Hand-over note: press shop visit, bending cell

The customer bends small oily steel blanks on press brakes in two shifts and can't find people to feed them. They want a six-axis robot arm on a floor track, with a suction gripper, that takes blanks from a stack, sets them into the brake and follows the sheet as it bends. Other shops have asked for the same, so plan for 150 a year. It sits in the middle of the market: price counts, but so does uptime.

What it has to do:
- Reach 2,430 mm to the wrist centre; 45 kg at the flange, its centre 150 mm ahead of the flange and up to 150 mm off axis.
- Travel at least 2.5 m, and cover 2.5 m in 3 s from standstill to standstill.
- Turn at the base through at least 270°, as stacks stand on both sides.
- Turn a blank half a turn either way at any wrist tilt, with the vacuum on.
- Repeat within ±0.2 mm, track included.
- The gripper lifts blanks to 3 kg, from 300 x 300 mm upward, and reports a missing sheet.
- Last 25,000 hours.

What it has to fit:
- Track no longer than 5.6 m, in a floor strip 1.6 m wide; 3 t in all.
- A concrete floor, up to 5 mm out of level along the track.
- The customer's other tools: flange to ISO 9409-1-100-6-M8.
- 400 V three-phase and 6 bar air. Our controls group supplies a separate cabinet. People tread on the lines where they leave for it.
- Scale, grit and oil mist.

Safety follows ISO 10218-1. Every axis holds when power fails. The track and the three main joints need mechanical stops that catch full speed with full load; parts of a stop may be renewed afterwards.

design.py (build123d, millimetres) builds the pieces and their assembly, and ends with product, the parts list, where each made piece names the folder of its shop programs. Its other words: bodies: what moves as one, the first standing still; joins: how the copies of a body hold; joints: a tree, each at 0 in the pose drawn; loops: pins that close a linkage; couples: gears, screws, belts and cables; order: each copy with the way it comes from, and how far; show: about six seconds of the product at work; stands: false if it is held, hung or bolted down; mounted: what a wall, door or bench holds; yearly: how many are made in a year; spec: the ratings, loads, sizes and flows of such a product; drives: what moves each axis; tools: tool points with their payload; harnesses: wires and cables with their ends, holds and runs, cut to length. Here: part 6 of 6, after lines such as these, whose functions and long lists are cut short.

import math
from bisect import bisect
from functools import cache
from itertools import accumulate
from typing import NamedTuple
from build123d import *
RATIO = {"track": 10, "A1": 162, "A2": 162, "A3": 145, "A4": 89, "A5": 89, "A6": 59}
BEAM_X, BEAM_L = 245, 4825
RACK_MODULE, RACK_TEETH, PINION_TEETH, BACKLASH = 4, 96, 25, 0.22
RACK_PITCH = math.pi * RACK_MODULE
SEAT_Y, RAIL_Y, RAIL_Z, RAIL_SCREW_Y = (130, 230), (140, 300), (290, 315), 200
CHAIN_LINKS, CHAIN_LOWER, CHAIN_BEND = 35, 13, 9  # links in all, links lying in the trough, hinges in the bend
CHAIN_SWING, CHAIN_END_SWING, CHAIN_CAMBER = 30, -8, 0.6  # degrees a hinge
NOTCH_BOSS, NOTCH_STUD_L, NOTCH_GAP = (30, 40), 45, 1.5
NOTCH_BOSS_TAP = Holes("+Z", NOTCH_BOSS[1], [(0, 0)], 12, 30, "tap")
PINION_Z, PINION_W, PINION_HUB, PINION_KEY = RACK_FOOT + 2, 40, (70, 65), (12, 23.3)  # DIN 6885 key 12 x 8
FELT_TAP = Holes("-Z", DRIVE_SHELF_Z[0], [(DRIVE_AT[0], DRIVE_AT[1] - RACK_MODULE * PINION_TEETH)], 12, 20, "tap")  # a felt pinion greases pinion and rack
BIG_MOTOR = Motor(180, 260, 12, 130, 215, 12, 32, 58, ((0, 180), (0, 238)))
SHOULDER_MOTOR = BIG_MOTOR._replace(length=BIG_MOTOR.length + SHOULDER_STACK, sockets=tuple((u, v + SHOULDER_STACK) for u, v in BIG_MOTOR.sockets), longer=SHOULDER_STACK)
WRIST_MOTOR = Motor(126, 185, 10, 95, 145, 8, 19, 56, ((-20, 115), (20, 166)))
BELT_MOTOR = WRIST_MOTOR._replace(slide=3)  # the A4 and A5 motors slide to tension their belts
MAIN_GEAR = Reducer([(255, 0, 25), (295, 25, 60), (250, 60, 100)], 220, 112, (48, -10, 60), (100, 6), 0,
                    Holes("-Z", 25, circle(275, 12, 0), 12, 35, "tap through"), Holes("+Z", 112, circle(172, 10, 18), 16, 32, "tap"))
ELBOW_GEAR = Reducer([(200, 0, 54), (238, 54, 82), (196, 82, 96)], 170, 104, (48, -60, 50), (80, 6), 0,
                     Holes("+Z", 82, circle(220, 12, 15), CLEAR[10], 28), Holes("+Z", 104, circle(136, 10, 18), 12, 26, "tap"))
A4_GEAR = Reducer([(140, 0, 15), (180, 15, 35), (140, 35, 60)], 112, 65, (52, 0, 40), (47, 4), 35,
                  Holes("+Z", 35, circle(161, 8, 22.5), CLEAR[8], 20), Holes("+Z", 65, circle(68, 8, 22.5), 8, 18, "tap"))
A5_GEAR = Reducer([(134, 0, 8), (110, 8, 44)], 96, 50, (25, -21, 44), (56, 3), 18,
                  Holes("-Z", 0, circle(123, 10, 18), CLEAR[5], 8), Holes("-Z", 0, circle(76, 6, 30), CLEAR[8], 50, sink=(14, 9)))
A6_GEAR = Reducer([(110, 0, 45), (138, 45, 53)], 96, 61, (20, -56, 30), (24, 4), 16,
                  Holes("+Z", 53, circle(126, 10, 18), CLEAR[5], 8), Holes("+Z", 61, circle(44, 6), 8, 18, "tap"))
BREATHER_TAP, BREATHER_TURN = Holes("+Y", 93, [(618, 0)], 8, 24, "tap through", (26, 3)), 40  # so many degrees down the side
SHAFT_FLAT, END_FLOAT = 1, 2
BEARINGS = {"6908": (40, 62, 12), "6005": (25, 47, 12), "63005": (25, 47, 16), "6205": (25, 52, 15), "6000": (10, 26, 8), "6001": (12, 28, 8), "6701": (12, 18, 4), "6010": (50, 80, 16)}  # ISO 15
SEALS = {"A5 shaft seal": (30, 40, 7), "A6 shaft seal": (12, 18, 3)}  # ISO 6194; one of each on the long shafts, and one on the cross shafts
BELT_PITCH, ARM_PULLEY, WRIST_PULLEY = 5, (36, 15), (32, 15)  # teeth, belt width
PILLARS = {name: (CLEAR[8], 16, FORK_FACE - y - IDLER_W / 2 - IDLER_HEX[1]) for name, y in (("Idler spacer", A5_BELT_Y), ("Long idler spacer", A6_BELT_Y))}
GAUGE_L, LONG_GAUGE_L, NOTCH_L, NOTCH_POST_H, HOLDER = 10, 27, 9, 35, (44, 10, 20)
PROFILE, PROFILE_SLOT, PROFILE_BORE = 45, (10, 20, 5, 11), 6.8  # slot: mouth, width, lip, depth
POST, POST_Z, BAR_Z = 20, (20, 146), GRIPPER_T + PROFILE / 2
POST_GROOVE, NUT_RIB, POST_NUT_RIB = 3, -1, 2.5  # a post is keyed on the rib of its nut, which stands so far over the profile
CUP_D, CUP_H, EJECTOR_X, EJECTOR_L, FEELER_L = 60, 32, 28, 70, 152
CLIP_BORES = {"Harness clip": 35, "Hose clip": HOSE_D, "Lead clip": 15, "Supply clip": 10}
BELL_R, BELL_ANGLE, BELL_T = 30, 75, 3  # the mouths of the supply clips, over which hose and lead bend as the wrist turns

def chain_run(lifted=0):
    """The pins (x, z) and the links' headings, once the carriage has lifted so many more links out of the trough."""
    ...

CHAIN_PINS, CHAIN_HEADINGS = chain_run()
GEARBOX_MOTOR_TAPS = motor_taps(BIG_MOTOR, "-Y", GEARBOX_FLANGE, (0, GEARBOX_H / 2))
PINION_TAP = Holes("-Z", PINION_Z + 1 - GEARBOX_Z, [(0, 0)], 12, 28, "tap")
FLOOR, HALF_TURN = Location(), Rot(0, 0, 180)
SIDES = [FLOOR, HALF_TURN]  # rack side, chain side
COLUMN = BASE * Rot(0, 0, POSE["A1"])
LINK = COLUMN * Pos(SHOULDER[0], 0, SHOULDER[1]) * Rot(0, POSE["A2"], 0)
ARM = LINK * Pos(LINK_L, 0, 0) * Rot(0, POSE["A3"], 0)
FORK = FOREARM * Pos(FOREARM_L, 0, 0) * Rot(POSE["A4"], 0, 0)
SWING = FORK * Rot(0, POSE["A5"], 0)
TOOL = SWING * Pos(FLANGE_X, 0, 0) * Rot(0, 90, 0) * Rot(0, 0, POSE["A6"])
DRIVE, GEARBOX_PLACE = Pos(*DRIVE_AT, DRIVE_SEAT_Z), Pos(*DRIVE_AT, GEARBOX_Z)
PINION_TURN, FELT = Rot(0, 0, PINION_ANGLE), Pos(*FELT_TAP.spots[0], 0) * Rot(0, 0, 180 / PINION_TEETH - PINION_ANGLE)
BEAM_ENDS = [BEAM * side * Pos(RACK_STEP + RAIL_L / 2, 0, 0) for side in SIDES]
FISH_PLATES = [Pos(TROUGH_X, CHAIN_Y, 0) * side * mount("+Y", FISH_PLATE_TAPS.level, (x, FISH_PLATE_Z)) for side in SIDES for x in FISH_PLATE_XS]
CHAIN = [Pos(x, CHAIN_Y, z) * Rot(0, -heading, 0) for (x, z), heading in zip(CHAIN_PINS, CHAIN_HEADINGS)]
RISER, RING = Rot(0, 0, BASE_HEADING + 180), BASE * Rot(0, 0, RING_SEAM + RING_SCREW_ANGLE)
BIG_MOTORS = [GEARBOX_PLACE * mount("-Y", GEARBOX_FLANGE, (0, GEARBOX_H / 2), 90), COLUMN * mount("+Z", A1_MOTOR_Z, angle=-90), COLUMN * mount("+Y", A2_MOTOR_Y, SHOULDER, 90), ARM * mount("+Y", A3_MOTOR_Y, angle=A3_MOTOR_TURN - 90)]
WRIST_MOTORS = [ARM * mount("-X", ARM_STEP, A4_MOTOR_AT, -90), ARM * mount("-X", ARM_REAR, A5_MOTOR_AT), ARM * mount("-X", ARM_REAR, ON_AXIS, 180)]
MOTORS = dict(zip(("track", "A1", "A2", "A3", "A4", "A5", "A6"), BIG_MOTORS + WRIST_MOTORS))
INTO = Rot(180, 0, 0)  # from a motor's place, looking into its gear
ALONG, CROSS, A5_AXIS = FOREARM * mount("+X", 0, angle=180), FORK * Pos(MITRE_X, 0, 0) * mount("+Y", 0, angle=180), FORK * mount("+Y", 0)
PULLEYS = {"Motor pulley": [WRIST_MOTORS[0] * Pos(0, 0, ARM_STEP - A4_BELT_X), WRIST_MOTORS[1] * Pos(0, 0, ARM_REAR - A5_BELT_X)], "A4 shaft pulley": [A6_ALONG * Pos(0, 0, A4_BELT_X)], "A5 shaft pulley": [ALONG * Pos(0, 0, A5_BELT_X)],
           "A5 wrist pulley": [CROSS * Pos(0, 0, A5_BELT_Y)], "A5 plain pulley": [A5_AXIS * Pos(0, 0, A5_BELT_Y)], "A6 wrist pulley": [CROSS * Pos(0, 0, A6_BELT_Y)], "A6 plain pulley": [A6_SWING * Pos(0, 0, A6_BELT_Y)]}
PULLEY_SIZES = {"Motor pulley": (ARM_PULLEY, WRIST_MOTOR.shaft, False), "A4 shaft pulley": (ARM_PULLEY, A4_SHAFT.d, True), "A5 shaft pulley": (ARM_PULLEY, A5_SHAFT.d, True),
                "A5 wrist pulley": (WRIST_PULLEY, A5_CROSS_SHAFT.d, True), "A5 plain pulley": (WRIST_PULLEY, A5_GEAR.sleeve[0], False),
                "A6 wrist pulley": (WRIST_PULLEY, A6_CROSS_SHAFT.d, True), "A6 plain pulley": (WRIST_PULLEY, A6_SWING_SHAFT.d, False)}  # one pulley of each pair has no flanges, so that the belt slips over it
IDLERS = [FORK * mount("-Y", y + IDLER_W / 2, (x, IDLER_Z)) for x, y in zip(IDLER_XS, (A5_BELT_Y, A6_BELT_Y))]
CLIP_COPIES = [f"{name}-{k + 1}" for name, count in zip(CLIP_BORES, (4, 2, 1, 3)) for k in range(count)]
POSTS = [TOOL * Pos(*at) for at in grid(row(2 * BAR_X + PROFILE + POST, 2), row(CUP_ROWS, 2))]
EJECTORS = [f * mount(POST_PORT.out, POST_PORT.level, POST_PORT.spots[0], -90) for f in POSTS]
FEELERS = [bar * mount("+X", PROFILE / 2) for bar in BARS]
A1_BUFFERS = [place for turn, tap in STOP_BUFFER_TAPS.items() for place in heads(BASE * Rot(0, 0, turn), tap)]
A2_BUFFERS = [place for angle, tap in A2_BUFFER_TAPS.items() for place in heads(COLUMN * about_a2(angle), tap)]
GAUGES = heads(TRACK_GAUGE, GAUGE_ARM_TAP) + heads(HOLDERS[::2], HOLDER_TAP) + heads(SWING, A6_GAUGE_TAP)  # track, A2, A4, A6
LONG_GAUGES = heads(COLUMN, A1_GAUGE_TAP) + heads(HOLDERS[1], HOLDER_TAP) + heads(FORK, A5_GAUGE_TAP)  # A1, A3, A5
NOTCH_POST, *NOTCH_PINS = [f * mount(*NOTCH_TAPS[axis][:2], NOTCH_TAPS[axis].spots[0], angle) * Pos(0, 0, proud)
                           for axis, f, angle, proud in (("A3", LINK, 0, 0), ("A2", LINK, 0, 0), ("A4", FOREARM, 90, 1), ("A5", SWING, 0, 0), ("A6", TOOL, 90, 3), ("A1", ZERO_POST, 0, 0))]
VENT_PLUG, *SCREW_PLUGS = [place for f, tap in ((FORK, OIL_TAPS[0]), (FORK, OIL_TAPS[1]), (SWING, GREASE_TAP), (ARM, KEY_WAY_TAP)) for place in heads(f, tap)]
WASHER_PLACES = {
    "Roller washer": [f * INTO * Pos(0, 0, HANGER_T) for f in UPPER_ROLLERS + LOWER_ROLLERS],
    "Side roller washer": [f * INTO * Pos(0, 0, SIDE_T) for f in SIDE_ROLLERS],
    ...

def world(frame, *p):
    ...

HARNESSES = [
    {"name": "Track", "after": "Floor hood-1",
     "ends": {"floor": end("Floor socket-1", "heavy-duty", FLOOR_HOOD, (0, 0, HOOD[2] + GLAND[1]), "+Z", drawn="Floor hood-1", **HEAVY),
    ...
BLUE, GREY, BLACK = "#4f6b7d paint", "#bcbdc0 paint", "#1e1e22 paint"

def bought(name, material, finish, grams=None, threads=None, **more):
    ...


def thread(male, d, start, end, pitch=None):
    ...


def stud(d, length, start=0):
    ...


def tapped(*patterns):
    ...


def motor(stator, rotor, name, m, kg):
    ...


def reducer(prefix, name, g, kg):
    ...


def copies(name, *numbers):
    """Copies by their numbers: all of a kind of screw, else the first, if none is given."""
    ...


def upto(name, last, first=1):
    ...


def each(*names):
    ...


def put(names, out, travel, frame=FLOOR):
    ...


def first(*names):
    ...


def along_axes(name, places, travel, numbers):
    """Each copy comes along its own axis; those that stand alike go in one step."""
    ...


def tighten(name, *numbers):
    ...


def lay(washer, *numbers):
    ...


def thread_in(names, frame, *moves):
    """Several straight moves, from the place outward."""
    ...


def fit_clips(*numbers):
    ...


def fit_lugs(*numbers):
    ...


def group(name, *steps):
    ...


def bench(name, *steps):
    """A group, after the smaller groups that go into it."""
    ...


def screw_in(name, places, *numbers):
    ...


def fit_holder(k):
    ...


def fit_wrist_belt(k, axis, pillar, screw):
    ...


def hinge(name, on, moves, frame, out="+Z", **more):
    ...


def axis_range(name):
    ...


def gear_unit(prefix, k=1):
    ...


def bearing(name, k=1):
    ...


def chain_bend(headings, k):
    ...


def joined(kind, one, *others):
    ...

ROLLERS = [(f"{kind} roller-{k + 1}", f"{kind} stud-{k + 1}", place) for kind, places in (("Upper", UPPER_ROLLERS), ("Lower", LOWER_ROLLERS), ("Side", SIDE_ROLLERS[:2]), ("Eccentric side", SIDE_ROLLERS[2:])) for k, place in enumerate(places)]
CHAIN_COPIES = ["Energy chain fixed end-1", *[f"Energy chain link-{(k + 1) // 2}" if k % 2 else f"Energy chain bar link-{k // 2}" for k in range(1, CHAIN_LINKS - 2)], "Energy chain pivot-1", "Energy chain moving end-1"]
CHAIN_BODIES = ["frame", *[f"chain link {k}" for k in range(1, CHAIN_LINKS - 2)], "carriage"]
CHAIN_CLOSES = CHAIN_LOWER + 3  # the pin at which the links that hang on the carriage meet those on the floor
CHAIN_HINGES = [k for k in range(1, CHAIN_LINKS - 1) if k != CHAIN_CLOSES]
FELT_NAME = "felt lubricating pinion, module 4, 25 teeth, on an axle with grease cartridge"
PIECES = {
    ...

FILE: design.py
    "Lubricator": bought(FELT_NAME, "steel", "zinc steel", 350, [thread(True, FELT_TAP.d, (0, 0, FELT_TAP.level), (0, 0, FELT_TAP.level + 16))]), "Felt pinion": bought(FELT_NAME, "felt", "#c9b98a felt", 100),
    **{name: bought("right-angle bevel gearbox 10 to 1, 450 N m, lubricated for life", "steel", finish, grams, tapped(*holes)) for name, finish, grams, holes in
       (("Gearbox", BLACK, 21000, [GEARBOX_MOTOR_TAPS]), ("Gearbox output", "steel", 6000, [PINION_TAP]), ("Gearbox input", "steel", 1800, []))},
    **motor("Main motor", "Main rotor", "AC servo motor 400 V 5.2 kW, 20 N m, 11 A, 4000 rpm at most, with resolver and 24 V holding brake", BIG_MOTOR, 26),
    **motor("Shoulder motor", "Shoulder rotor", "AC servo motor 400 V 7 kW, 27 N m, 14 A, 3600 rpm at most, long stack, with resolver and 24 V holding brake of 32 N m", SHOULDER_MOTOR, 31),
    **motor("Wrist motor", "Wrist rotor", "AC servo motor 400 V 1.5 kW, 4 N m, 3.5 A, 4500 rpm at most, slotted flange, with resolver and 24 V holding brake", BELT_MOTOR, 8),
    **motor("A6 motor", "A6 rotor", "AC servo motor 400 V 1.5 kW, 4 N m, 3.5 A, 4500 rpm at most, socket shaft, with resolver and 24 V holding brake", WRIST_MOTOR, 8),
    "Motor socket": bought("M23 angled swivel receptacle, 630 V", "zinc", "nickel", 90, [thread(True, 20, (0, 0, 0), (0, 0, -6), 1.5)]),
    # Weight tilts A1 by 4400 N m, and by 6800 as the stretched arm lifts to full speed in 0.5 s; an emergency stop gives 9600.
    **reducer("Main", "two-stage cycloidal reducer 162 to 1, 3700 N m, sealed, with angular-contact main bearings for 7050 N m of tilt, 14100 momentarily", MAIN_GEAR, 44),
    **reducer("A3", "two-stage cycloidal reducer 145 to 1, 1600 N m, sealed, with angular-contact main bearings", ELBOW_GEAR, 23),
    **reducer("A4", "hollow cycloidal reducer 89 to 1, 340 N m, sealed at input, output and hollow way, greased for life, with crossed roller bearing", A4_GEAR, 7.5),
    **reducer("A5", "flat hollow cycloidal reducer 89 to 1, 250 N m, sealed, with crossed roller bearing", A5_GEAR, 3.4),
    **reducer("A6", "cycloidal reducer 59 to 1, 150 N m, sealed, with crossed roller bearing and a centre bore for an end cap", A6_GEAR, 4.2),
    "A6 gear cap": bought("gearbox end cap 16 x 4", "rubber NBR", "black rubber"),
    **{f"Bearing {name} {ring} ring": {"bought": f"BEARING {name}"} if name in ("6000", "6001") else bought(f"sealed ball bearing {name}-2RS, {' x '.join(map(str, BEARINGS[name]))}", "bearing steel 100Cr6", "steel") for name in BEARINGS for ring in ("inner", "outer")},
    "Large needle bearing": bought("drawn cup needle bearing HK2520, 25 x 32 x 20", "steel", "steel"), "Needle bearing": bought("sealed drawn cup needle bearing HK1216-2RS, 12 x 18 x 16", "steel", "steel"),
    "Wrist seal": bought("rotary shaft seal 110 x 130 x 12, type A", "rubber NBR", "black rubber"), "Throat cap": bought("gearbox end cap 120 x 12", "rubber NBR", "black rubber"),
    **{name: bought(f"rotary shaft seal {' x '.join(map(str, size))}", "rubber FKM", "black rubber") for name, size in SEALS.items()},
    "Wear sleeve": bought("shaft wear sleeve 108 x 110 x 17, hardened and plunge-ground", "stainless steel 420", "steel"),
    "Gear shim": bought("precision shim ring 25 x 30, 1 thick or to suit", "steel", "steel"),
    "Vent plug": bought("flush vent plug M12 with an oil-tight membrane", "stainless steel 304", "steel", threads=stud(12, 9)),
    "Screw plug": bought("socket screw plug M12, with thread sealant", "steel", "zinc steel", threads=stud(12, 9)), "Breather": bought("membrane breather M8 with guard", "steel", "zinc steel", threads=stud(8, 8)),
    "A5 mitre gear": bought("hardened and ground Zerol mitre gear, module 2.5, 32 teeth, D-bore 25 P6, recess 28 x 8", "steel", "steel"), "A6 mitre gear": bought("hardened and ground Zerol mitre gear, module 2, 22 teeth, D-bore 12 P6", "steel", "steel"),
    **{name: bought(f"timing pulley HTD 5M, {teeth} teeth, {width} mm belt, {'two' if flanged else 'no'} flanges, D-bore {bore}", "steel", "steel", threads=[thread(False, 5, (bore / 2 - SHAFT_FLAT, 0, 0), (teeth * BELT_PITCH / math.tau - 3, 0, 0))])
       for name, ((teeth, width), bore, flanged) in PULLEY_SIZES.items()},
    "Arm belt": bought("high-torque timing belt HTD 450-5M-15", "rubber", "black rubber", 23, flexible=True), "Wrist belt": bought("high-torque timing belt HTD 665-5M-15", "rubber", "black rubber", 34, flexible=True),
    **{name: bought(f"P-clip {bore}, rubber-lined steel, M8", "steel", "zinc steel", bore) for name, bore in CLIP_BORES.items() if name != "Supply clip"},
    "Supply clip": bought(f"bell-mouth hose clamp {CLIP_BORES['Supply clip']}, bend radius {BELL_R}, in two halves, rubber-lined, M8", "aluminium", "aluminium"),
    "Hose grommet": bought("split grommet 45 x 63", "rubber", "black rubber"), "Hose sleeve": bought("split hose sleeve 45 x 66", "rubber", "black rubber"),
    "Valve island": bought("valve island, six 3/2 valves, 24 V, with fieldbus node", "aluminium", "#c9cbce plastic", 650),
    **{name: bought(f"mastering gauge cartridge M8 x {length}", "steel", "zinc steel", threads=stud(8, length)) for name, length in (("Gauge cartridge", GAUGE_L), ("Long gauge cartridge", LONG_GAUGE_L))},
    "Notch pin": bought("hardened mastering notch, M6", "steel", "steel", threads=stud(6, NOTCH_L)), "Notch post": bought(f"hardened mastering notch on a {NOTCH_POST_H} mm post, M6", "steel", "blackened steel", threads=stud(6, NOTCH_L)),

    "Notch stud": bought(f"hardened mastering notch on a setting screw M12 x {NOTCH_STUD_L}", "steel", "blackened steel", threads=stud(NOTCH_BOSS_TAP.d, NOTCH_STUD_L)),
    **{name: bought(f"slide-in slot nut, slot 10, M{d}, with a rib {rib + PROFILE_SLOT[2]:g} high", "steel", "zinc steel", threads=[thread(False, d, (0, 0, rib), (0, 0, 0.4 - PROFILE_SLOT[3]))])
       for name, d, rib in (("Slot nut", 6, NUT_RIB), ("Post nut", 6, POST_NUT_RIB), ("Clip nut", 8, NUT_RIB))},
    "Suction cup": bought("vacuum suction cup 60 for oily sheet, M10 male, 98 N", "rubber NBR", "#2d2f8f rubber", 40, stud(10, 7)),
    "Ejector": bought("vacuum ejector with non-return and release valve, elbow M8 and through supply for 6 mm tube", "acetal (POM)", "#3a3a3e plastic", 20, stud(8, 6)),
    "Vacuum switch": bought("miniature vacuum switch 24 V, M8, with lead", "PBT-GF30", "#232326 plastic", 12, stud(8, 6)),
    "Feeler": bought("sheet feeler switch 24 V with rod and pad, M6 stud", "stainless steel 304", "steel", 50, stud(6, 10)), "Feeler tip": bought("sheet feeler switch 24 V with rod and pad, M6 stud", "TPU", "#6fcf9f plastic", 6),
    "Distributor": bought("air distributor and IO-Link input hub, three 6 mm ports, seven M8 ports", "aluminium", "aluminium", 160),
}

# Belts count with the link that they run in, needle bearings with the shaft that holds them, and each feeler's sliding rod with its switch
BODIES = {
    "frame": CHAIN_COPIES[:1],
    "carriage": [*each("Deck", "Skirt", "Driver skirt", "Gauge arm", "Drive shelf", "Riser shell", "Riser flange", "Driver flange", "Driver root", "Driver post", "Driver arm", "Driver plate", "Drive plate", "Eccentric", "Gearbox", "Main motor",
                       "Base plate", "Base hub", "Zero post", "Base ring", "Ring strap", "Stop block", "Shelf", "Box floor", "Box shell", "Box roof", "Box frame", "Grey cap", "Lubricator", "Lower lid", "Upper lid", "Service socket", "Motor coupler", "Arm hood", "Resolver board", "Yellow cap", "Red cap", "Main gear output",
                       "Wiper screw", "Driver bolt", "Drive plate screw", "Eccentric screw", "Gearbox screw", "Base bolt", "Hub screw", "Ring screw", "Seam screw", "Stop bolt", "Shelf screw", "Box screw", "Lid screw",
                       "Service socket screw", "Coupler screw", "Tag plate", "Tag plate screw", "Board screw", "Earth nut", "Entry grommet"),
                 *upto("Striker", 2), *upto("Lid gasket", 2), *upto("Hood screw", 2), *upto("Base dowel", 2), "Gauge cartridge-1", "Notch pin-5", *upto("Roller washer", 8), *upto("Side roller washer", 4), *upto("Drive plate washer", 4), *upto("Base washer", 6), *upto("Front base foot", 2), *upto("Rear base foot", 2), *upto("Clinch nut", 8), *upto("Earth screw", 2), *copies("Earth washer", 1, 2, 5),
                 *upto("Hanger", 4), *upto("Side block", 2), *upto("Eccentric side block", 2), *upto("Riser rib", 4), *[r[1] for r in ROLLERS], *upto("Roller nut", 8), *upto("Side roller nut", 4), *upto("Left rail wiper", 2), *upto("Right rail wiper", 2), *upto("Motor socket", 2),
                 *upto("Motor screw", 4), *upto("Ring tab", 6), *upto("A1 buffer", 2), *upto("Standoff", 6), *copies("Cable lug", 1, 2, 5), *copies("Toothed washer", 1, 2, 5), *CLIP_COPIES[:2], *upto("Clip screw", 2), *CHAIN_COPIES[-2:], *copies("Chain screw", 3, 4)],
    "column": [*each("Column", "Slot cover", "Motor guard", "Main gear screw", "Slot cover screw", "Guard screw"), *upto("Main gear case", 2), "Main motor-2", "Shoulder motor-1", *upto("Motor socket", 6, 3), *upto("Motor screw", 12, 5), *CLIP_COPIES[2:5], *upto("Clip screw", 5, 3),
               *upto("Reducer washer", 24), *upto("A2 buffer", 2), *each("Guard pad", "Guard pad screw", "Long gauge cartridge", "Gauge holder"), "Gauge cartridge-2", *upto("Holder screw", 2)],
    "link arm": [*each("Link arm", "Elbow buffer", "Notch pin", "Notch post", "A3 gear output", "Shoulder screw", "Elbow screw", "Link cover screw"), "Main gear output-2", *upto("Hose grommet", 2),
                 *upto("Shoulder cover", 2), *upto("Elbow cover", 2), *upto("Elbow buffer screw", 2), *upto("Reducer washer", 34, 25), *upto("Shoulder washer", 10)],
    "arm": [*each("Arm housing", "A3 gear case", "A6 motor", "Hose sleeve", "Belt plug", "Valve plate", "Valve island", "Extension", "Breather", "A4 gear case", "Wrist ring", "Wrist seal", "Bearing 6908 outer ring",
                  "Wrist motor screw", "A3 gear screw", "Valve plate screw", "Valve screw", "Extension screw", "Wrist screw"),
            "Main motor-3", *upto("Wrist motor", 2), *upto("Motor socket", 14, 7), *upto("Motor screw", 16, 13), *CLIP_COPIES[5:8], *upto("Clip screw", 8, 6), *upto("Yellow cap", 4, 2), "Red cap-2", *upto("Arm belt", 2),
            *upto("Retaining washer", 2), *upto("Retaining screw", 2), *copies("Clinch nut", 9, 10), *upto("Extension washer", 8), *upto("Blue cap", 2),
            "Gauge holder-2", "Long gauge cartridge-2", *copies("Holder screw", 3, 4), "Notch pin-2", "Screw plug-3"],
    "fork": [*each("Wrist fork", "Belt cover", "Trunnion", "Bearing cap", "A4 gear output", "A5 gear case", "Bearing 6205 outer ring", "Bearing 6010 inner ring", "Fork screw", "A5 gear screw", "Trunnion screw", "Belt cover screw",
                   "Throat cap", *PILLARS, "Idler screw", "Long idler screw", "Bearing cartridge", "Cartridge screw", "Bearing cap screw", "Wear sleeve", "Screw plug", "Vent plug"),
             *upto("Idler post", 2), *upto("Idler washer", 2), *upto("A5 shaft seal", 2), *upto("Fork washer", 8), CLIP_COPIES[9], "Clip screw-10",
             *upto("Bearing 6005 outer ring", 2), *upto("Bearing 63005 inner ring", 2), *upto("Bearing 6000 outer ring", 2), *upto("Wrist belt", 2),
             "Gauge holder-3", "Gauge cartridge-3", "Long gauge cartridge-3", *copies("Holder screw", 5, 6)],
    "swing": [*each("Swing housing", "A5 gear output", "A6 gear case", "Bearing 6010 outer ring", "Swing screw", "A6 gear screw", "Gauge bar", "Gauge bar screw"), "Gauge cartridge-4", "Notch pin-3", "Screw plug-2"],
    "flange": [*each("Tool flange", "A6 gear output", "Gripper plate", "Tool dowel", "Distributor", "Flange screw", "Tool screw", "Bar screw", "Cross bar screw", "Post screw", "Distributor screw"),
               *upto("Gripper bar", 2), *upto("Cross bar", 2), *upto("Slot nut", 6), *upto("Post nut", 4), *upto("Cup post", 4), *upto("Suction cup", 4), *upto("Ejector", 4), *upto("Feeler", 2), *upto("Feeler tip", 2), CLIP_COPIES[8], "Clip screw-9", "Clip nut-1",
               *upto("Vacuum switch", 4), "Flange dowel-1", "A6 gear cap-1", "Notch pin-4"],
    "felt pinion": ["Felt pinion-1"],
    "pinion": each("Pinion", "Gearbox output", "Pinion washer", "Pinion lock washer", "Pinion screw"),
    "track rotor": each("Main rotor", "Gearbox input"),
    "A1 rotor": ["Main rotor-2", "Main gear input-1"], "A2 rotor": ["Shoulder rotor-1", "Main gear input-2"], "A3 rotor": ["Main rotor-3", "A3 gear input-1"],
    "A4 rotor": ["Wrist rotor-1", "Motor pulley-1", "Set screw-1"], "A5 rotor": ["Wrist rotor-2", "Motor pulley-2", "Set screw-2"],
    "A4 shaft": [*each("A4 shaft", "A4 shaft pulley", "A4 gear input", "Bearing 6908 inner ring", "Large needle bearing"), "Set screw-3"],
    "A5 shaft": [*each("A5 shaft", "A5 shaft pulley", "A5 mitre gear", "Seal ring", "Gear shim", "Bearing 6005 inner ring", "Bearing 6001 outer ring", "Bearing 6701 outer ring", "A6 shaft seal"), "Set screw-4"],
    "A5 cross shaft": [*each("A5 cross shaft", "A5 wrist pulley", "Needle bearing", "Bearing 6205 inner ring"), "Bearing 6005 inner ring-2", "Seal ring-2", "Gear shim-2", "A5 mitre gear-2", "A6 shaft seal-2", "Set screw-5"],
    "A5 input": ["A5 gear input-1", "A5 plain pulley-1", "Set screw-6", "Needle bearing-2"],
    "A6 shaft": each("A6 shaft", "A6 rotor", "A6 mitre gear", "A6 gear spacer", "Bearing 6001 inner ring", "Bearing 6701 inner ring"),
    "A6 cross shaft": ["A6 cross shaft-1", "A6 mitre gear-2", "Long gear spacer-1", "A6 wrist pulley-1", "Set screw-7", "Bearing 6000 inner ring-1"],
    "A6 swing shaft": ["A6 swing shaft-1", "A6 mitre gear-3", "Swing gear spacer-1", "A6 plain pulley-1", "Set screw-8", "Bearing 6000 inner ring-2"],
    "A6 input": ["A6 gear input-1", "A6 mitre gear-4"],
    "A5 idler": ["Bearing 63005 outer ring-1"], "A6 idler": ["Bearing 63005 outer ring-2"],
    **{ring.lower(): [ring] for ring, *_ in ROLLERS},
    **{name: [link] for name, link in zip(CHAIN_BODIES[1:-1], CHAIN_COPIES[1:])},
}

JOINS = [
    *[[pad_, plate, "weld"] for pad_, plate in zip(upto("Foot pad", 10), upto("Floor plate", 10))],
    *joined("weld", "Beam tube-1", *upto("Rack rail seat", 2), "Notch boss-1", *copies("Tube cap", 1, 4), *upto("Cross member", 5), *upto("Foot bar", 5)),
    *joined("weld", "Beam tube-2", *upto("Rail seat", 2), *copies("Tube cap", 2, 3), *upto("Cross member", 5), *upto("Foot bar", 5)),
    *[[f"End bar-{k}", f"Buffer plate-{k}", "weld"] for k in (1, 2)],
    *[[f"{name}-{(k + 1) // 2}", f"Buffer rib-{k}", "weld"] for name in ("End bar", "Buffer plate") for k in range(1, 5)],
    *joined("press", "Riser flange-1", *upto("Base dowel", 2)), ["Base plate-1", "Zero post-1", "press"],
    *[[side, sleeper, "weld"] for side in upto("Trough side", 2) for sleeper in upto("Sleeper", 4)],
    *joined("weld", "Deck-1", *upto("Hanger", 4), *upto("Riser rib", 4), *each("Skirt", "Driver skirt", "Striker", "Drive shelf", "Riser shell")),
    ["Drive shelf-1", "Striker-2", "weld"], ["Skirt-1", "Gauge arm-1", "weld"],
    *joined("weld", "Riser flange-1", "Riser shell-1", *upto("Riser rib", 4)),
    *[[hanger, block, "weld"] for hanger, block in zip(upto("Hanger", 4), upto("Side block", 2) + upto("Eccentric side block", 2))],
    *joined("weld", "Driver root-1", "Driver flange-1", "Driver post-1"), *joined("weld", "Driver arm-1", "Driver post-1", "Driver plate-1"),
    *joined("weld", "Base ring-1", "Ring strap-1", *upto("Ring tab", 6)), *joined("weld", "Box shell-1", "Box floor-1", "Box roof-1"), *joined("weld", "Box frame-1", *each("Box shell", "Box floor", "Box roof")),
    *joined("snap", "Box shell-1", "Yellow cap-1", "Red cap-1", "Grey cap-1"), *joined("snap", "Valve plate-1", *upto("Yellow cap", 4, 2), *upto("Blue cap", 2), "Red cap-2"),
    *joined("press", "Box shell-1", *upto("Clinch nut", 8)), *joined("press", "Valve plate-1", *copies("Clinch nut", 9, 10)), ["Box floor-1", "Entry grommet-1", "press"],
    ["Trough side-2", "Trough nut-1", "press"], ["Trough side-1", "Trough nut-2", "press"],
    *joined("press", "Arm housing-1", "Hose sleeve-1", "Belt plug-1"), ["Wrist ring-1", "Wrist seal-1", "press"], *joined("press", "Wrist fork-1", "Wear sleeve-1", "Throat cap-1"),
    ["Trunnion-1", "Bearing 6010 inner ring-1", "press"],
    ["Trunnion-1", "Bearing 6000 outer ring-2", "glue"],  # oil-proof anaerobic retaining compound of medium strength, on degreased faces
    ["Swing housing-1", "Bearing 6010 outer ring-1", "press"],  # a push fit in which the ring floats
    ["Bearing cap-1", "Bearing 6000 outer ring-1", "press"], ["A5 mitre gear-1", "Bearing 6001 outer ring-1", "press"], *joined("press", "A6 gear output-1", "Flange dowel-1", "A6 gear cap-1"),
    ["Wrist fork-1", "A5 shaft seal-1", "press"], *joined("press", "Bearing cartridge-1", "A5 shaft seal-2", "Bearing 6205 outer ring-1", "Bearing 6005 outer ring-2"),
    *joined("press", "A4 shaft-1", "Bearing 6908 inner ring-1", "Large needle bearing-1"),
    *joined("press", "A5 shaft-1", "Bearing 6005 inner ring-1", "Seal ring-1", "A5 mitre gear-1", "A6 shaft seal-1"),
    *joined("press", "A5 cross shaft-1", "A5 mitre gear-2", "Seal ring-2", "Needle bearing-1", "A6 shaft seal-2", "Bearing 6205 inner ring-1", "Bearing 6005 inner ring-2"), ["A5 gear input-1", "Needle bearing-2", "press"],
    *joined("press", "A6 shaft-1", *each("A6 mitre gear", "Bearing 6001 inner ring", "Bearing 6701 inner ring")), *joined("press", "A6 cross shaft-1", "A6 mitre gear-2", "Bearing 6000 inner ring-1"),
    *joined("press", "A6 swing shaft-1", "A6 mitre gear-3", "Bearing 6000 inner ring-2"), ["A6 gear input-1", "A6 mitre gear-4", "press"],
    ["Gripper plate-1", "Tool dowel-1", "press"], *[[f"Feeler-{k}", f"Feeler tip-{k}", "press"] for k in (1, 2)],
]

JOINTS = [
    {"name": "track", "type": "slide", "on": "frame", "moves": "carriage", "at": [0, 0, RAIL_Z[1]], "axis": [1, 0, 0], "range": axis_range("track")},
    hinge("A1", "carriage", "column", COLUMN, range=axis_range("A1")), hinge("A2", "column", "link arm", LINK, "+Y", range=axis_range("A2")),
    hinge("A3", "link arm", "arm", ARM, "+Y", range=axis_range("A3")), hinge("A4", "arm", "fork", FORK, "+X", range=axis_range("A4")),
    hinge("A5", "fork", "swing", SWING, "+Y", range=axis_range("A5")), hinge("A6", "swing", "flange", TOOL, range=axis_range("A6")),
    hinge("pinion", "carriage", "pinion", GEARBOX_PLACE), hinge("felt pinion", "carriage", "felt pinion", FELT * Pos(0, 0, PINION_Z)),
    *[hinge(f"{a} rotor", on, f"{a} rotor", MOTORS[a], "-Z") for a, on in (("track", "carriage"), ("A1", "column"), ("A2", "column"), ("A3", "arm"), ("A4", "arm"), ("A5", "arm"))],
    # the nested shafts run in one another, and the swing shaft in the trunnion; each is hinged on the link that carries its mating gear
    *[hinge(name, on, name, frame) for name, on, frame in (("A4 shaft", "arm", ALONG), ("A5 shaft", "fork", ALONG), ("A5 cross shaft", "fork", CROSS), ("A5 input", "fork", A5_AXIS),
                                                          ("A6 shaft", "fork", ALONG), ("A6 cross shaft", "fork", CROSS), ("A6 swing shaft", "swing", A5_AXIS), ("A6 input", "swing", TOOL),
                                                          ("A5 idler", "fork", IDLERS[0] * INTO), ("A6 idler", "fork", IDLERS[1] * INTO))],
    *[hinge(ring.lower(), "carriage", ring.lower(), place) for ring, _, place in ROLLERS],
    *[hinge(f"chain {k}", *CHAIN_BODIES[k - 1:k + 1][::1 if k < CHAIN_CLOSES else -1], CHAIN[k], "+Y" if k < CHAIN_CLOSES else "-Y", limp=True,
            range=[round(limit - chain_bend(CHAIN_HEADINGS, k), 2) for limit in (CHAIN_END_SWING * (k == CHAIN_HINGES[-1]), CHAIN_SWING)]) for k in CHAIN_HINGES],
]


def couple(follows, drive, follower, driver, **how):
    return {"follows": follows, "drive": drive, "between": [follower, driver], **how}


COUPLES = [
    couple("pinion", "track", "Pinion-1", "Rack-3", ratio=360 / (RACK_PITCH * PINION_TEETH)),  # it runs on from this rack to the other three
    couple("felt pinion", "pinion", "Felt pinion-1", "Pinion-1", ratio=-1),
    couple("track rotor", "pinion", "Gearbox input-1", "Gearbox output-1", ratio=RATIO["track"], unit=True),
    *[couple(follows, a, f"{g} gear input-{k}", f"{g} gear output-{k}", ratio=-RATIO[a], unit=True) for follows, a, g, k in
      (("A1 rotor", "A1", "Main", 1), ("A2 rotor", "A2", "Main", 2), ("A3 rotor", "A3", "A3", 1), ("A4 shaft", "A4", "A4", 1), ("A5 input", "A5", "A5", 1), ("A6 input", "A6", "A6", 1))],
    couple("A4 rotor", "A4 shaft", "Motor pulley-1", "A4 shaft pulley-1", belt="Arm belt-1"),
    couple("A5 cross shaft", "A5 input", "A5 wrist pulley-1", "A5 plain pulley-1", belt="Wrist belt-1"),
    couple("A5 shaft", "A5 cross shaft", "A5 mitre gear-1", "A5 mitre gear-2", ratio=-1),
    couple("A5 rotor", "A5 shaft", "Motor pulley-2", "A5 shaft pulley-1", belt="Arm belt-2"),
    couple("A6 swing shaft", "A6 input", "A6 mitre gear-3", "A6 mitre gear-4", ratio=-1),
    couple("A6 cross shaft", "A6 swing shaft", "A6 wrist pulley-1", "A6 plain pulley-1", belt="Wrist belt-2"),
    couple("A6 shaft", "A6 cross shaft", "A6 mitre gear-1", "A6 mitre gear-2", ratio=1),
    couple("A5 idler", "A5 cross shaft", "Bearing 63005 outer ring-1", "A5 wrist pulley-1", belt="Wrist belt-1", crossed=True),  # on the belt's back
    couple("A6 idler", "A6 cross shaft", "Bearing 63005 outer ring-2", "A6 wrist pulley-1", belt="Wrist belt-2", crossed=True),  # on the belt's back
    # each roller runs on both rails of its side
    *[couple(ring.lower(), "track", ring, f"{'Rack rail' if place.position.Y > 0 else 'Rail'}-{1 + (place.position.X > BEAM_X)}", friction=True) for ring, _, place in ROLLERS],
]

# The faces of the forearm and the wrist, and their covers, get a liquid gasket. The fork's gear room takes 0.5 l of oil and the swing housing's is filled with fluid grease
ORDER = [
    # The pads are bolted under the beam, which is then aligned on the anchored plates, up to 10 mm each way; only then are they welded down, on their three open sides.
    first(*upto("Floor plate", 10)), put(upto("Floor anchor", 40), "+Z", 40),
    group("beam", first(*upto("Foot bar", 5)), put("Beam tube-1", "+Z", 50), put(upto("Cross member", 5), "-Y", 50), put("Beam tube-2", "+Z", 250),
          *[put([f"Rail seat-{k}", f"Rack rail seat-{k}"], "+Z", 50) for k in (1, 2)], put(copies("Tube cap", 1, 2), "+X", 30), put(copies("Tube cap", 3, 4), "-X", 30), put("Notch boss-1", "+Y", 30),
          put(upto("Lock nut", 10), "+Z", 30), *tighten("Levelling screw"), put(upto("Foot pad", 10), "-Z", 50), *tighten("Hold-down bolt")),
    put("@beam", "+Z", 100), put("Notch nut-1", "+Y", 20), put("Notch stud-1", "+Y", 50),
    *[put(piece, "+Z", 150) for piece in upto("Rack rail", 2) + upto("Rail", 2) + upto("Rail cover", 2)], *tighten("Rail bolt"), *[put(rack, "+Z", 150) for rack in upto("Rack", 4)], *tighten("Rack screw"),
    *[put(cover, "+Z", 150) for cover in upto("Rack cover", 2)], *tighten("Rack cover bolt"),
    group("carriage", first("Deck-1"), put([*upto("Hanger", 4), "Striker-1", "Drive shelf-1"], "-Z", 50), put([*each("Skirt", "Driver skirt"), *upto("Side block", 2), *upto("Eccentric side block", 2)], "-Z", 260),
          put("Striker-2", "-Z", 30), put("Gauge arm-1", "-Z", 30), put("Riser shell-1", "+Z", 50), put(upto("Riser rib", 4), "+Z", 160), put("Riser flange-1", "+Z", 50),
          *[put([ring, stud_], "+Z", 80, place) for ring, stud_, place in ROLLERS],
          put("Gauge cartridge-1", "+Y", 20), put(upto("Base dowel", 2), "+Z", 30), put(each("Lubricator", "Felt pinion"), "-Z", 30), *lay("Roller washer"), put(copies("Roller nut", 1, 2, 5, 6), "+Y", 40), put(copies("Roller nut", 3, 4, 7, 8), "-Y", 40),
          *[thread_in(copies(name, k, k + 1), FLOOR, (0, 0, 30), (0, y, 0)) for name in ("Side roller washer", "Side roller nut") for k, y in ((1, 100), (3, -100))]),
    put("@carriage", "+X", 3200),
    *[put([f"Left rail wiper-{k}", f"Right rail wiper-{k}"], "+Y", 140, side) for k, side in enumerate(SIDES, 1)], *tighten("Wiper screw"),
    *[step for k, end in enumerate(BEAM_ENDS, 1) for step in (group(f"end bar {k}", first(f"End bar-{k}"), put(f"Buffer plate-{k}", "-X", 50, end), put(copies("Buffer rib", 2 * k - 1, 2 * k), "+Z", 70), put(f"End buffer-{k}", "-X", 30, end)), put(f"@end bar {k}", "+X", 150, end))],
    *tighten("End bar screw"),
    group("track drive", first("Drive plate-1"), put(each("Gearbox", "Gearbox output", "Gearbox input"), "+Z", 170), *tighten("Gearbox screw"), put("Pinion-1", "-Z", 80), put("Pinion washer-1", "-Z", 20), *lay("Pinion lock washer"), *tighten("Pinion screw"),
          put(each("Main motor", "Main rotor"), "+Z", 80, MOTORS["track"]), *tighten("Motor screw", 1, 2, 3, 4), put(upto("Motor socket", 2), "+Z", 20)),
    put("@track drive", "+Z", 200), put("Eccentric-1", "+Z", 30), *lay("Drive plate washer"), *tighten("Eccentric screw"), *tighten("Drive plate screw"),
    group("chain driver", first("Driver flange-1"), put("Driver root-1", "-Y", 30), put("Driver post-1", "+Z", 60), put("Driver arm-1", "-Y", 60), put("Driver plate-1", "+Z", 30)),
    put("@chain driver", "-Y", 60), *tighten("Driver bolt"),
    group("base", first("Base plate-1"), put("Zero post-1", "+Z", 40), *screw_in("Notch pin", NOTCH_PINS, 5), put("Base hub-1", "+Z", 70), put(gear_unit("Main"), "+Z", 30), *tighten("Hub screw")),
    put("@base", "+Z", 60), put(upto("Front base foot", 2) + upto("Rear base foot", 2), "+Z", 30), *lay("Base washer"), *tighten("Base bolt"),
    put("Shelf-1", "+Z", 40), *tighten("Shelf screw"),
    group("junction box", first("Box floor-1"), put("Box shell-1", "+Z", 30), put("Box roof-1", "+Z", 30), put("Box frame-1", "-Y", 30),
          *[thread_in(copies("Clinch nut", *numbers), FLOOR, (0, 5, 0), (x, 0, 0), (0, -40, 0)) for numbers, x in (((1, 2, 5, 6), 30), ((3, 4, 7, 8), -30))],
          put(upto("Standoff", 6), "-Y", 20), put("Resolver board-1", "-Y", 150), *tighten("Board screw"),
          put(each("Yellow cap", "Red cap"), "-X", 15), put(each("Grey cap", "Tag plate"), "+X", 15), *tighten("Tag plate screw")),
    put("@junction box", "+Z", 30), *tighten("Box screw"), *fit_lugs(1, 2), *[thread_in(copy, FLOOR, (40, 0, 0), (0, -150, 0)) for copy in ("Toothed washer-5", "Cable lug-5", "Earth washer-5", "Earth nut-1")],
    # The arm harness comes up through the base plate now and is coiled round the open hub. Its tail is laid into the column's slot from behind, and is clipped to the column once that is on.
    *fit_clips(2),
    group("ring", first("Base ring-1"), put("Ring strap-1", "-X", 30, RING), put(upto("Ring tab", 6), "-Z", 20), *tighten("Seam screw")),
    put("@ring", "+Z", 250), *tighten("Ring screw"), put("Stop block-1", "+Z", 130), *tighten("Stop bolt"), *screw_in("A1 buffer", A1_BUFFERS),
    group("column", first("Column-1"), *screw_in("A2 buffer", A2_BUFFERS), *screw_in("Long gauge cartridge", LONG_GAUGES, 1), *fit_holder(1), *screw_in("Gauge cartridge", GAUGES, 2)),
    put("@column", "+Z", 200), *lay("Reducer washer", *range(1, 13)), *tighten("Main gear screw", *range(1, 13)), *fit_clips(3, 4, 5),
    put(gear_unit("Main", 2), "-Y", 130, COLUMN), *lay("Reducer washer", *range(13, 25)), *tighten("Main gear screw", *range(13, 25)),
    *[step for k, unit in ((2, ["Main motor-2", "Main rotor-2"]), (3, each("Shoulder motor", "Shoulder rotor")))
      for step in (put(unit, "+Z", 300, BIG_MOTORS[k - 1]), *tighten("Motor screw", *range(4 * k - 3, 4 * k + 1)), put(copies("Motor socket", 2 * k - 1, 2 * k), "+X", 10, BIG_MOTORS[k - 1]))],
    put("Motor guard-1", "+Z", 250), *tighten("Guard screw"), put("Guard pad-1", "+Z", 20), *tighten("Guard pad screw"),
    put("Link arm-1", "-Y", 60, LINK), *lay("Shoulder washer"), *tighten("Shoulder screw"), put(each("Elbow buffer", "Notch pin", "Notch post"), "+Y", 30, LINK), put(upto("Elbow buffer screw", 2), "+Y", 45, LINK),
    # Forearm and wrist are built, shimmed and leak-tested on a bench. Every gear is pressed on its shaft in the open, and goes into its housing with it.
    # The trunnion slides over its bearing by hand. The A6 reducer's input shaft stands on an anvil pin while it takes its gear, and the end cap goes in afterwards.
    # Each A6 shaft seal goes in after its shaft, over a fitting sleeve that covers the flat.
    *bench("arm", first("Arm housing-1"), put(gear_unit("A3"), "-Y", 160, ARM), *tighten("A3 gear screw"), *fit_holder(2), *screw_in("Long gauge cartridge", LONG_GAUGES, 2),
           put("Extension-1", "+X", 30, ARM), *along_axes("Extension washer", WASHER_PLACES["Extension washer"], 200, ()), *tighten("Extension screw"), put("Breather-1", "+Y", 20, ARM * Rot(-BREATHER_TURN, 0, 0)),
           put(gear_unit("A4"), "+X", 30, ARM), put("Wrist ring-1", "+X", 50, ARM), *tighten("Wrist screw"), put(["Wrist seal-1", "Notch pin-2"], "+X", 30, ARM),
           group("fork", first("Wrist fork-1"), put("A5 shaft seal-1", "-X", 40, FORK), put(bearing("6005"), "-X", 30, FORK), put("Wear sleeve-1", "-X", 30, FORK), *fit_holder(3), *screw_in("Gauge cartridge", GAUGES, 3), *screw_in("Long gauge cartridge", LONG_GAUGES, 3)),
           put("@fork", "+X", 30, ARM), *along_axes("Fork washer", WASHER_PLACES["Fork washer"], 400, ()), *tighten("Fork screw"),
           group("A4 shaft", first("A4 shaft-1"), put("Large needle bearing-1", "-X", 30, ARM), put(bearing("6908"), "-X", 50, ARM),
                 put("A4 shaft pulley-1", "-X", 30, ARM), put("Set screw-3", "+X", 15, PULLEYS["A4 shaft pulley"][0])),
           put("@A4 shaft", "-X", 950, ARM), *[thread_in(f"Retaining washer-{k}", ARM, (-5, 0, 0), (0, 0, z), (-130, 0, 0)) for k, z in ((1, -2), (2, 2))], *tighten("Retaining screw", 1, 2),
           group("A6 shaft", first("A6 shaft-1"), put(bearing("6701"), "-X", 500, ARM)),
           group("inner shafts", first("A5 shaft-1"), *[put(copy, "+X", 40, ARM) for copy in each("Seal ring", "Gear shim", "A5 mitre gear")], put("@A6 shaft", "-X", 1000, ARM),
                 put("A6 shaft seal-1", "+X", 40, ARM), put(bearing("6001"), "+X", 30, ARM), put("A6 gear spacer-1", "+X", 30, ARM), put("A6 mitre gear-1", "+X", 30, ARM)),
           put("@inner shafts", "+X", 1350, ARM), {"put": ["Arm belt-1"], "in_place": "wound"},
           put("A5 shaft pulley-1", "-X", 80, ARM), put("Set screw-4", "+X", 70, PULLEYS["A5 shaft pulley"][0]), {"put": ["Arm belt-2"], "in_place": "wound"},
           *[step for k in (1, 2) for step in (group(f"A{k + 3} motor", first(f"Wrist motor-{k}", f"Wrist rotor-{k}"), put(f"Motor pulley-{k}", "+X", 30, ARM), put(f"Set screw-{k}", "+X", 25, WRIST_MOTORS[k - 1]),
                                                     put(copies("Motor socket", 7 + 2 * k, 8 + 2 * k), "+X", 10, WRIST_MOTORS[k - 1])),
                                               put(f"@A{k + 3} motor", "-X", 250, ARM), *tighten("Wrist motor screw", *range(4 * k - 3, 4 * k + 1)))],
           put(each("A6 motor", "A6 rotor"), "-X", 250, ARM), *tighten("Wrist motor screw", 9, 10, 11, 12), put(copies("Motor socket", 13, 14), "+X", 10, MOTORS["A6"]), put("Belt plug-1", "+Y", 20, ARM),
           group("A5 cross shaft", first("A5 cross shaft-1"), put("Needle bearing-1", "-Y", 30, FORK), put(bearing("6205"), "-Y", 50, FORK), put("Seal ring-2", "+Y", 40, FORK)),
           group("cartridge", first("Bearing cartridge-1"), put("A5 shaft seal-2", "+Y", 30, FORK), put("@A5 cross shaft", "-Y", 60, FORK),
                 *[put(copy, "+Y", 30, FORK) for copy in (bearing("6005", 2), "Gear shim-2", "A5 mitre gear-2")]),
           put("@cartridge", "-Y", 80, FORK), *tighten("Cartridge screw"),
           *[group(name, first(f"{name}-1"), put(f"A6 mitre gear-{k + 1}", "+Y", 70, FORK), put(spacer, "+Y", 50, FORK), put(bearing("6000", k), "+Y", 20, FORK), put(cap, "+Y", 20, FORK))
             for k, name, spacer, cap in ((1, "A6 cross shaft", "Long gear spacer-1", "Bearing cap-1"), (2, "A6 swing shaft", "Swing gear spacer-1", "Trunnion-1"))],
           put("@A6 cross shaft", "+Y", 240, FORK), *tighten("Bearing cap screw"), put("A6 shaft seal-2", "-Y", 30, FORK), put("Throat cap-1", "+X", 250, FORK),
           group("swing housing", first("Swing housing-1"), put(bearing("6010"), "+Y", 30, FORK), *screw_in("Notch pin", NOTCH_PINS, 3)),
           put("@swing housing", "+X", 170, SWING), put(gear_unit("A5"), "-Y", 60, FORK), *tighten("A5 gear screw"), *tighten("Swing screw"), put("Needle bearing-2", "-Y", 20, FORK),
           put("@A6 swing shaft", "+Y", 250, FORK), *tighten("Trunnion screw"),
           *fit_wrist_belt(1, "A5", "Idler spacer", "Idler screw"), *fit_wrist_belt(2, "A6", "Long idler spacer", "Long idler screw"), put("Belt cover-1", "-Y", 70, FORK), *tighten("Belt cover screw"),
           group("A6 gear", first(*gear_unit("A6")), put("A6 mitre gear-4", "-X", 20, SWING), put(each("Flange dowel", "A6 gear cap"), "+X", 20, SWING)), put("@A6 gear", "+X", 130, SWING), *tighten("A6 gear screw"),
           put("Tool flange-1", "+Z", 20, TOOL), *tighten("Flange screw"), *screw_in("Notch pin", NOTCH_PINS, 4),
           put("Gauge bar-1", "-Z", 20, SWING), *tighten("Gauge bar screw"), *screw_in("Gauge cartridge", GAUGES, 4), *screw_in("Screw plug", SCREW_PLUGS), *screw_in("Vent plug", [VENT_PLUG])),
    put("@arm", "+Y", 60, ARM), *lay("Reducer washer", *range(25, 35)), *tighten("Elbow screw"),
    put(["Main motor-3", "Main rotor-3"], "+Y", 220, ARM), *tighten("Motor screw", 13, 14, 15, 16), put(copies("Motor socket", 7, 8), "+X", 10, MOTORS["A3"]),
    group("valve plate", first("Valve plate-1"), put(copies("Clinch nut", 9, 10), "-Z", 10, ARM)),
    put("@valve plate", "+Z", 30, ARM), *tighten("Valve plate screw"), put("Valve island-1", "+Z", 60, ARM), *tighten("Valve screw"), put([*upto("Yellow cap", 4, 2), *upto("Blue cap", 2), "Red cap-2"], "+Y", 15, ARM),
    group("gripper", first(*upto("Cross bar", 2)), put("Clip nut-1", "+X", 60, TOOL), put("Gripper bar-1", "+X", 20, TOOL), put("Gripper bar-2", "-X", 20, TOOL),
          put(copies("Slot nut", 1, 3, 5, 6), "-Y", 140, TOOL), put(copies("Slot nut", 2, 4) + copies("Post nut", 2, 3), "+Y", 90, TOOL), put(copies("Post nut", 1, 4), "-Y", 40, TOOL), *tighten("Cross bar screw"),
          put("Gripper plate-1", "-Z", 20, TOOL), *tighten("Bar screw"), put("Tool dowel-1", "-Z", 20, TOOL), *[put([f"Feeler-{k}", f"Feeler tip-{k}"], "+Z", 15, place) for k, place in enumerate(FEELERS, 1)],
          put(copies("Cup post", 1, 2), "-X", 20, TOOL), put(copies("Cup post", 3, 4), "+X", 20, TOOL), *tighten("Post screw"), put(upto("Suction cup", 4), "+Z", 15, TOOL), put(upto("Ejector", 4), "-Y", 12, TOOL), put(upto("Vacuum switch", 4), "+Y", 12, TOOL), put("Distributor-1", "+Z", 60, TOOL), *tighten("Distributor screw")),
    put("@gripper", "+Z", 30, TOOL), *tighten("Tool screw"),
    # The tail's plugs pass the open link arm and the arm housing one after another; sleeve, covers and grommets are split, and close round the hose.
    put("Hose sleeve-1", "-Y", 70, ARM), *fit_clips(6, 7, 8, 9, 10), *[put([f"Shoulder cover-{k}", f"Elbow cover-{k}"], "-Y", 20, LINK) for k in (1, 2)], *tighten("Link cover screw"), put(upto("Hose grommet", 2), "-Y", 20, LINK),
    group("trough", first(*upto("Sleeper", 4)), put(upto("Trough side", 2), "+Z", 30), put(upto("Trough nut", 2), "-Z", 30), *along_axes("Fish plate", FISH_PLATES, 20, ()), *tighten("Fish plate screw")),
    put("@trough", "+Z", 150), put(upto("Trough anchor", 4), "+Z", 30),
    put("Connector plate-1", "+Z", 30), put(copies("Small anchor", 3, 4), "+Z", 10), put("Floor socket-1", "+Z", 30), *tighten("Floor socket screw"), put("Track socket-1", "+Z", 20), put("Fieldbus module-1", "-Y", 30), *tighten("Module screw"), put(upto("Orange cap", 3), "-Y", 15),
    *fit_lugs(3, 4), *[put(copy, "-Y", 20) for copy in ("Toothed washer-6", "Cable lug-6", "Earth washer-6", "Earth nut-2")],
    # The track harness is laid into the opened chain; the coupler on its end and the arm's hood come up through the shelf, and the split entry plate closes round both.
    put(CHAIN_COPIES, "+Z", 100), *tighten("Chain screw"), thread_in("Motor coupler-1", FLOOR, (-40, -20, 0), (0, 0, -270)), *tighten("Coupler screw"), put("Floor hood-1", "-X", 30), *tighten("Hood screw", 3, 4), *fit_clips(1),
    thread_in("Arm hood-1", FLOOR, (-30, 0, 0), (0, -20, 0), (0, 0, -260)), *tighten("Hood screw", 1, 2), thread_in("Entry grommet-1", FLOOR, (0, 0, 22), (0, -150, 0)),
    put("Cable duct-1", "+Z", 150), put(copies("Small anchor", 1, 2), "+Z", 10), put("Slot cover-1", "-X", 20, COLUMN), *tighten("Slot cover screw"),
    group("lower lid", first("Lower lid-1"), put("Service socket-1", "-Y", 20), *tighten("Service socket screw")), put(upto("Lid gasket", 2), "-Y", 30), put("@lower lid", "-Y", 30), put("Upper lid-1", "-Y", 30), *tighten("Lid screw"),
]


def run_along(links, start, end, seconds):
    steps = 3 * links
    for n in range(1, steps + 1):
        pins, headings = chain_run(n / 3)
        chain = {f"chain {k}": round(chain_bend(headings, k) - chain_bend(CHAIN_HEADINGS, k), 3) for k in CHAIN_HINGES if CHAIN_LOWER != k < CHAIN_LOWER + CHAIN_BEND}
        yield {"move": {"track": round(pins[-1][0] - CHAIN_PINS[-1][0], 2), **{a: start[a] + (end[a] - start[a]) * n / steps for a in end}, **chain}, "seconds": seconds / steps, "steady": True}

AT_STACK, AT_BRAKE = {"A1": -48, "A2": 35, "A3": -10, "A4": 0, "A5": 134, "A6": 20}, {"A2": -10, "A3": 20, "A4": 180, "A5": 195}
SHOW = [
    {"move": AT_STACK, "seconds": 1.5},
    *run_along(8, AT_STACK, AT_BRAKE, 2),
    {"move": {"A2": 15, "A3": -20, "A5": 202, "A6": 110}, "seconds": 1},
    {"move": {"A2": 20, "A3": -45, "A5": 145}, "seconds": 1.5},
]

product = {
    "name": "Press-brake tending robot on a floor track",
    "yearly": 150,
    "pieces": PIECES, "bodies": BODIES, "joins": JOINS, "joints": JOINTS, "couples": COUPLES, "order": ORDER, "show": SHOW,
    "loops": [{"between": CHAIN_BODIES[CHAIN_CLOSES - 1:CHAIN_CLOSES + 1], "at": world(CHAIN[CHAIN_CLOSES], 0, 0, 0), "axis": [0, 1, 0]}],
    "drives": [{"joint": joint, "by": by, "rated": rated, "peak": peak, "speed": speed, "brake": True, **more} for joint, by, rated, peak, speed, more in (
        ("track", ["Main motor-1", "Main rotor-1"], 3500, 8000, 1450, {}), ("A1", ["Main motor-2", "Main rotor-2"], 2700, 6500, 120, {}),
        ("A2", ["Shoulder motor-1", "Shoulder rotor-1"], 3600, 6500, 120, {}), ("A3", ["Main motor-3", "Main rotor-3"], 1600, 4000, 140, {}),
        ("A4", ["Wrist motor-1", "Wrist rotor-1"], 280, 650, 260, {}), ("A5", ["Wrist motor-2", "Wrist rotor-2"], 250, 600, 245, {"with": "A4"}),
        ("A6", ["A6 motor-1", "A6 rotor-1"], 150, 370, 322, {"with": "A4"}))],  # the A6 motor turns with A5 too
    "tools": [{"on": "Tool flange-1", "at": world(TOOL, 0, 0, 150), "payload_kg": 45}],  # the arm's rating at its flange; the four cups of this gripper are for blanks to 3 kg
    "harnesses": HARNESSES,
    "stands": False,
    "mounted": [*upto("Floor plate", 10), *upto("Floor anchor", 40), *upto("Sleeper", 4), *upto("Trough anchor", 4), *upto("Small anchor", 4), "Cable duct-1", "Connector plate-1"],
    "spec": {"grams": 2400000,  # the arm's 610 kg, and an estimate of 1790 kg for track, carriage, chain and gripper
             "volts": 400,
             "flows": [{"of": "air", "in": world(post, 0, 0, POST_Z[1] + CUP_H - 8), "out": world(ejector, EJECTOR_L - 2, 0, EJECTOR_X), "bore": 2.5} for post, ejector in zip(POSTS, EJECTORS)]},
}
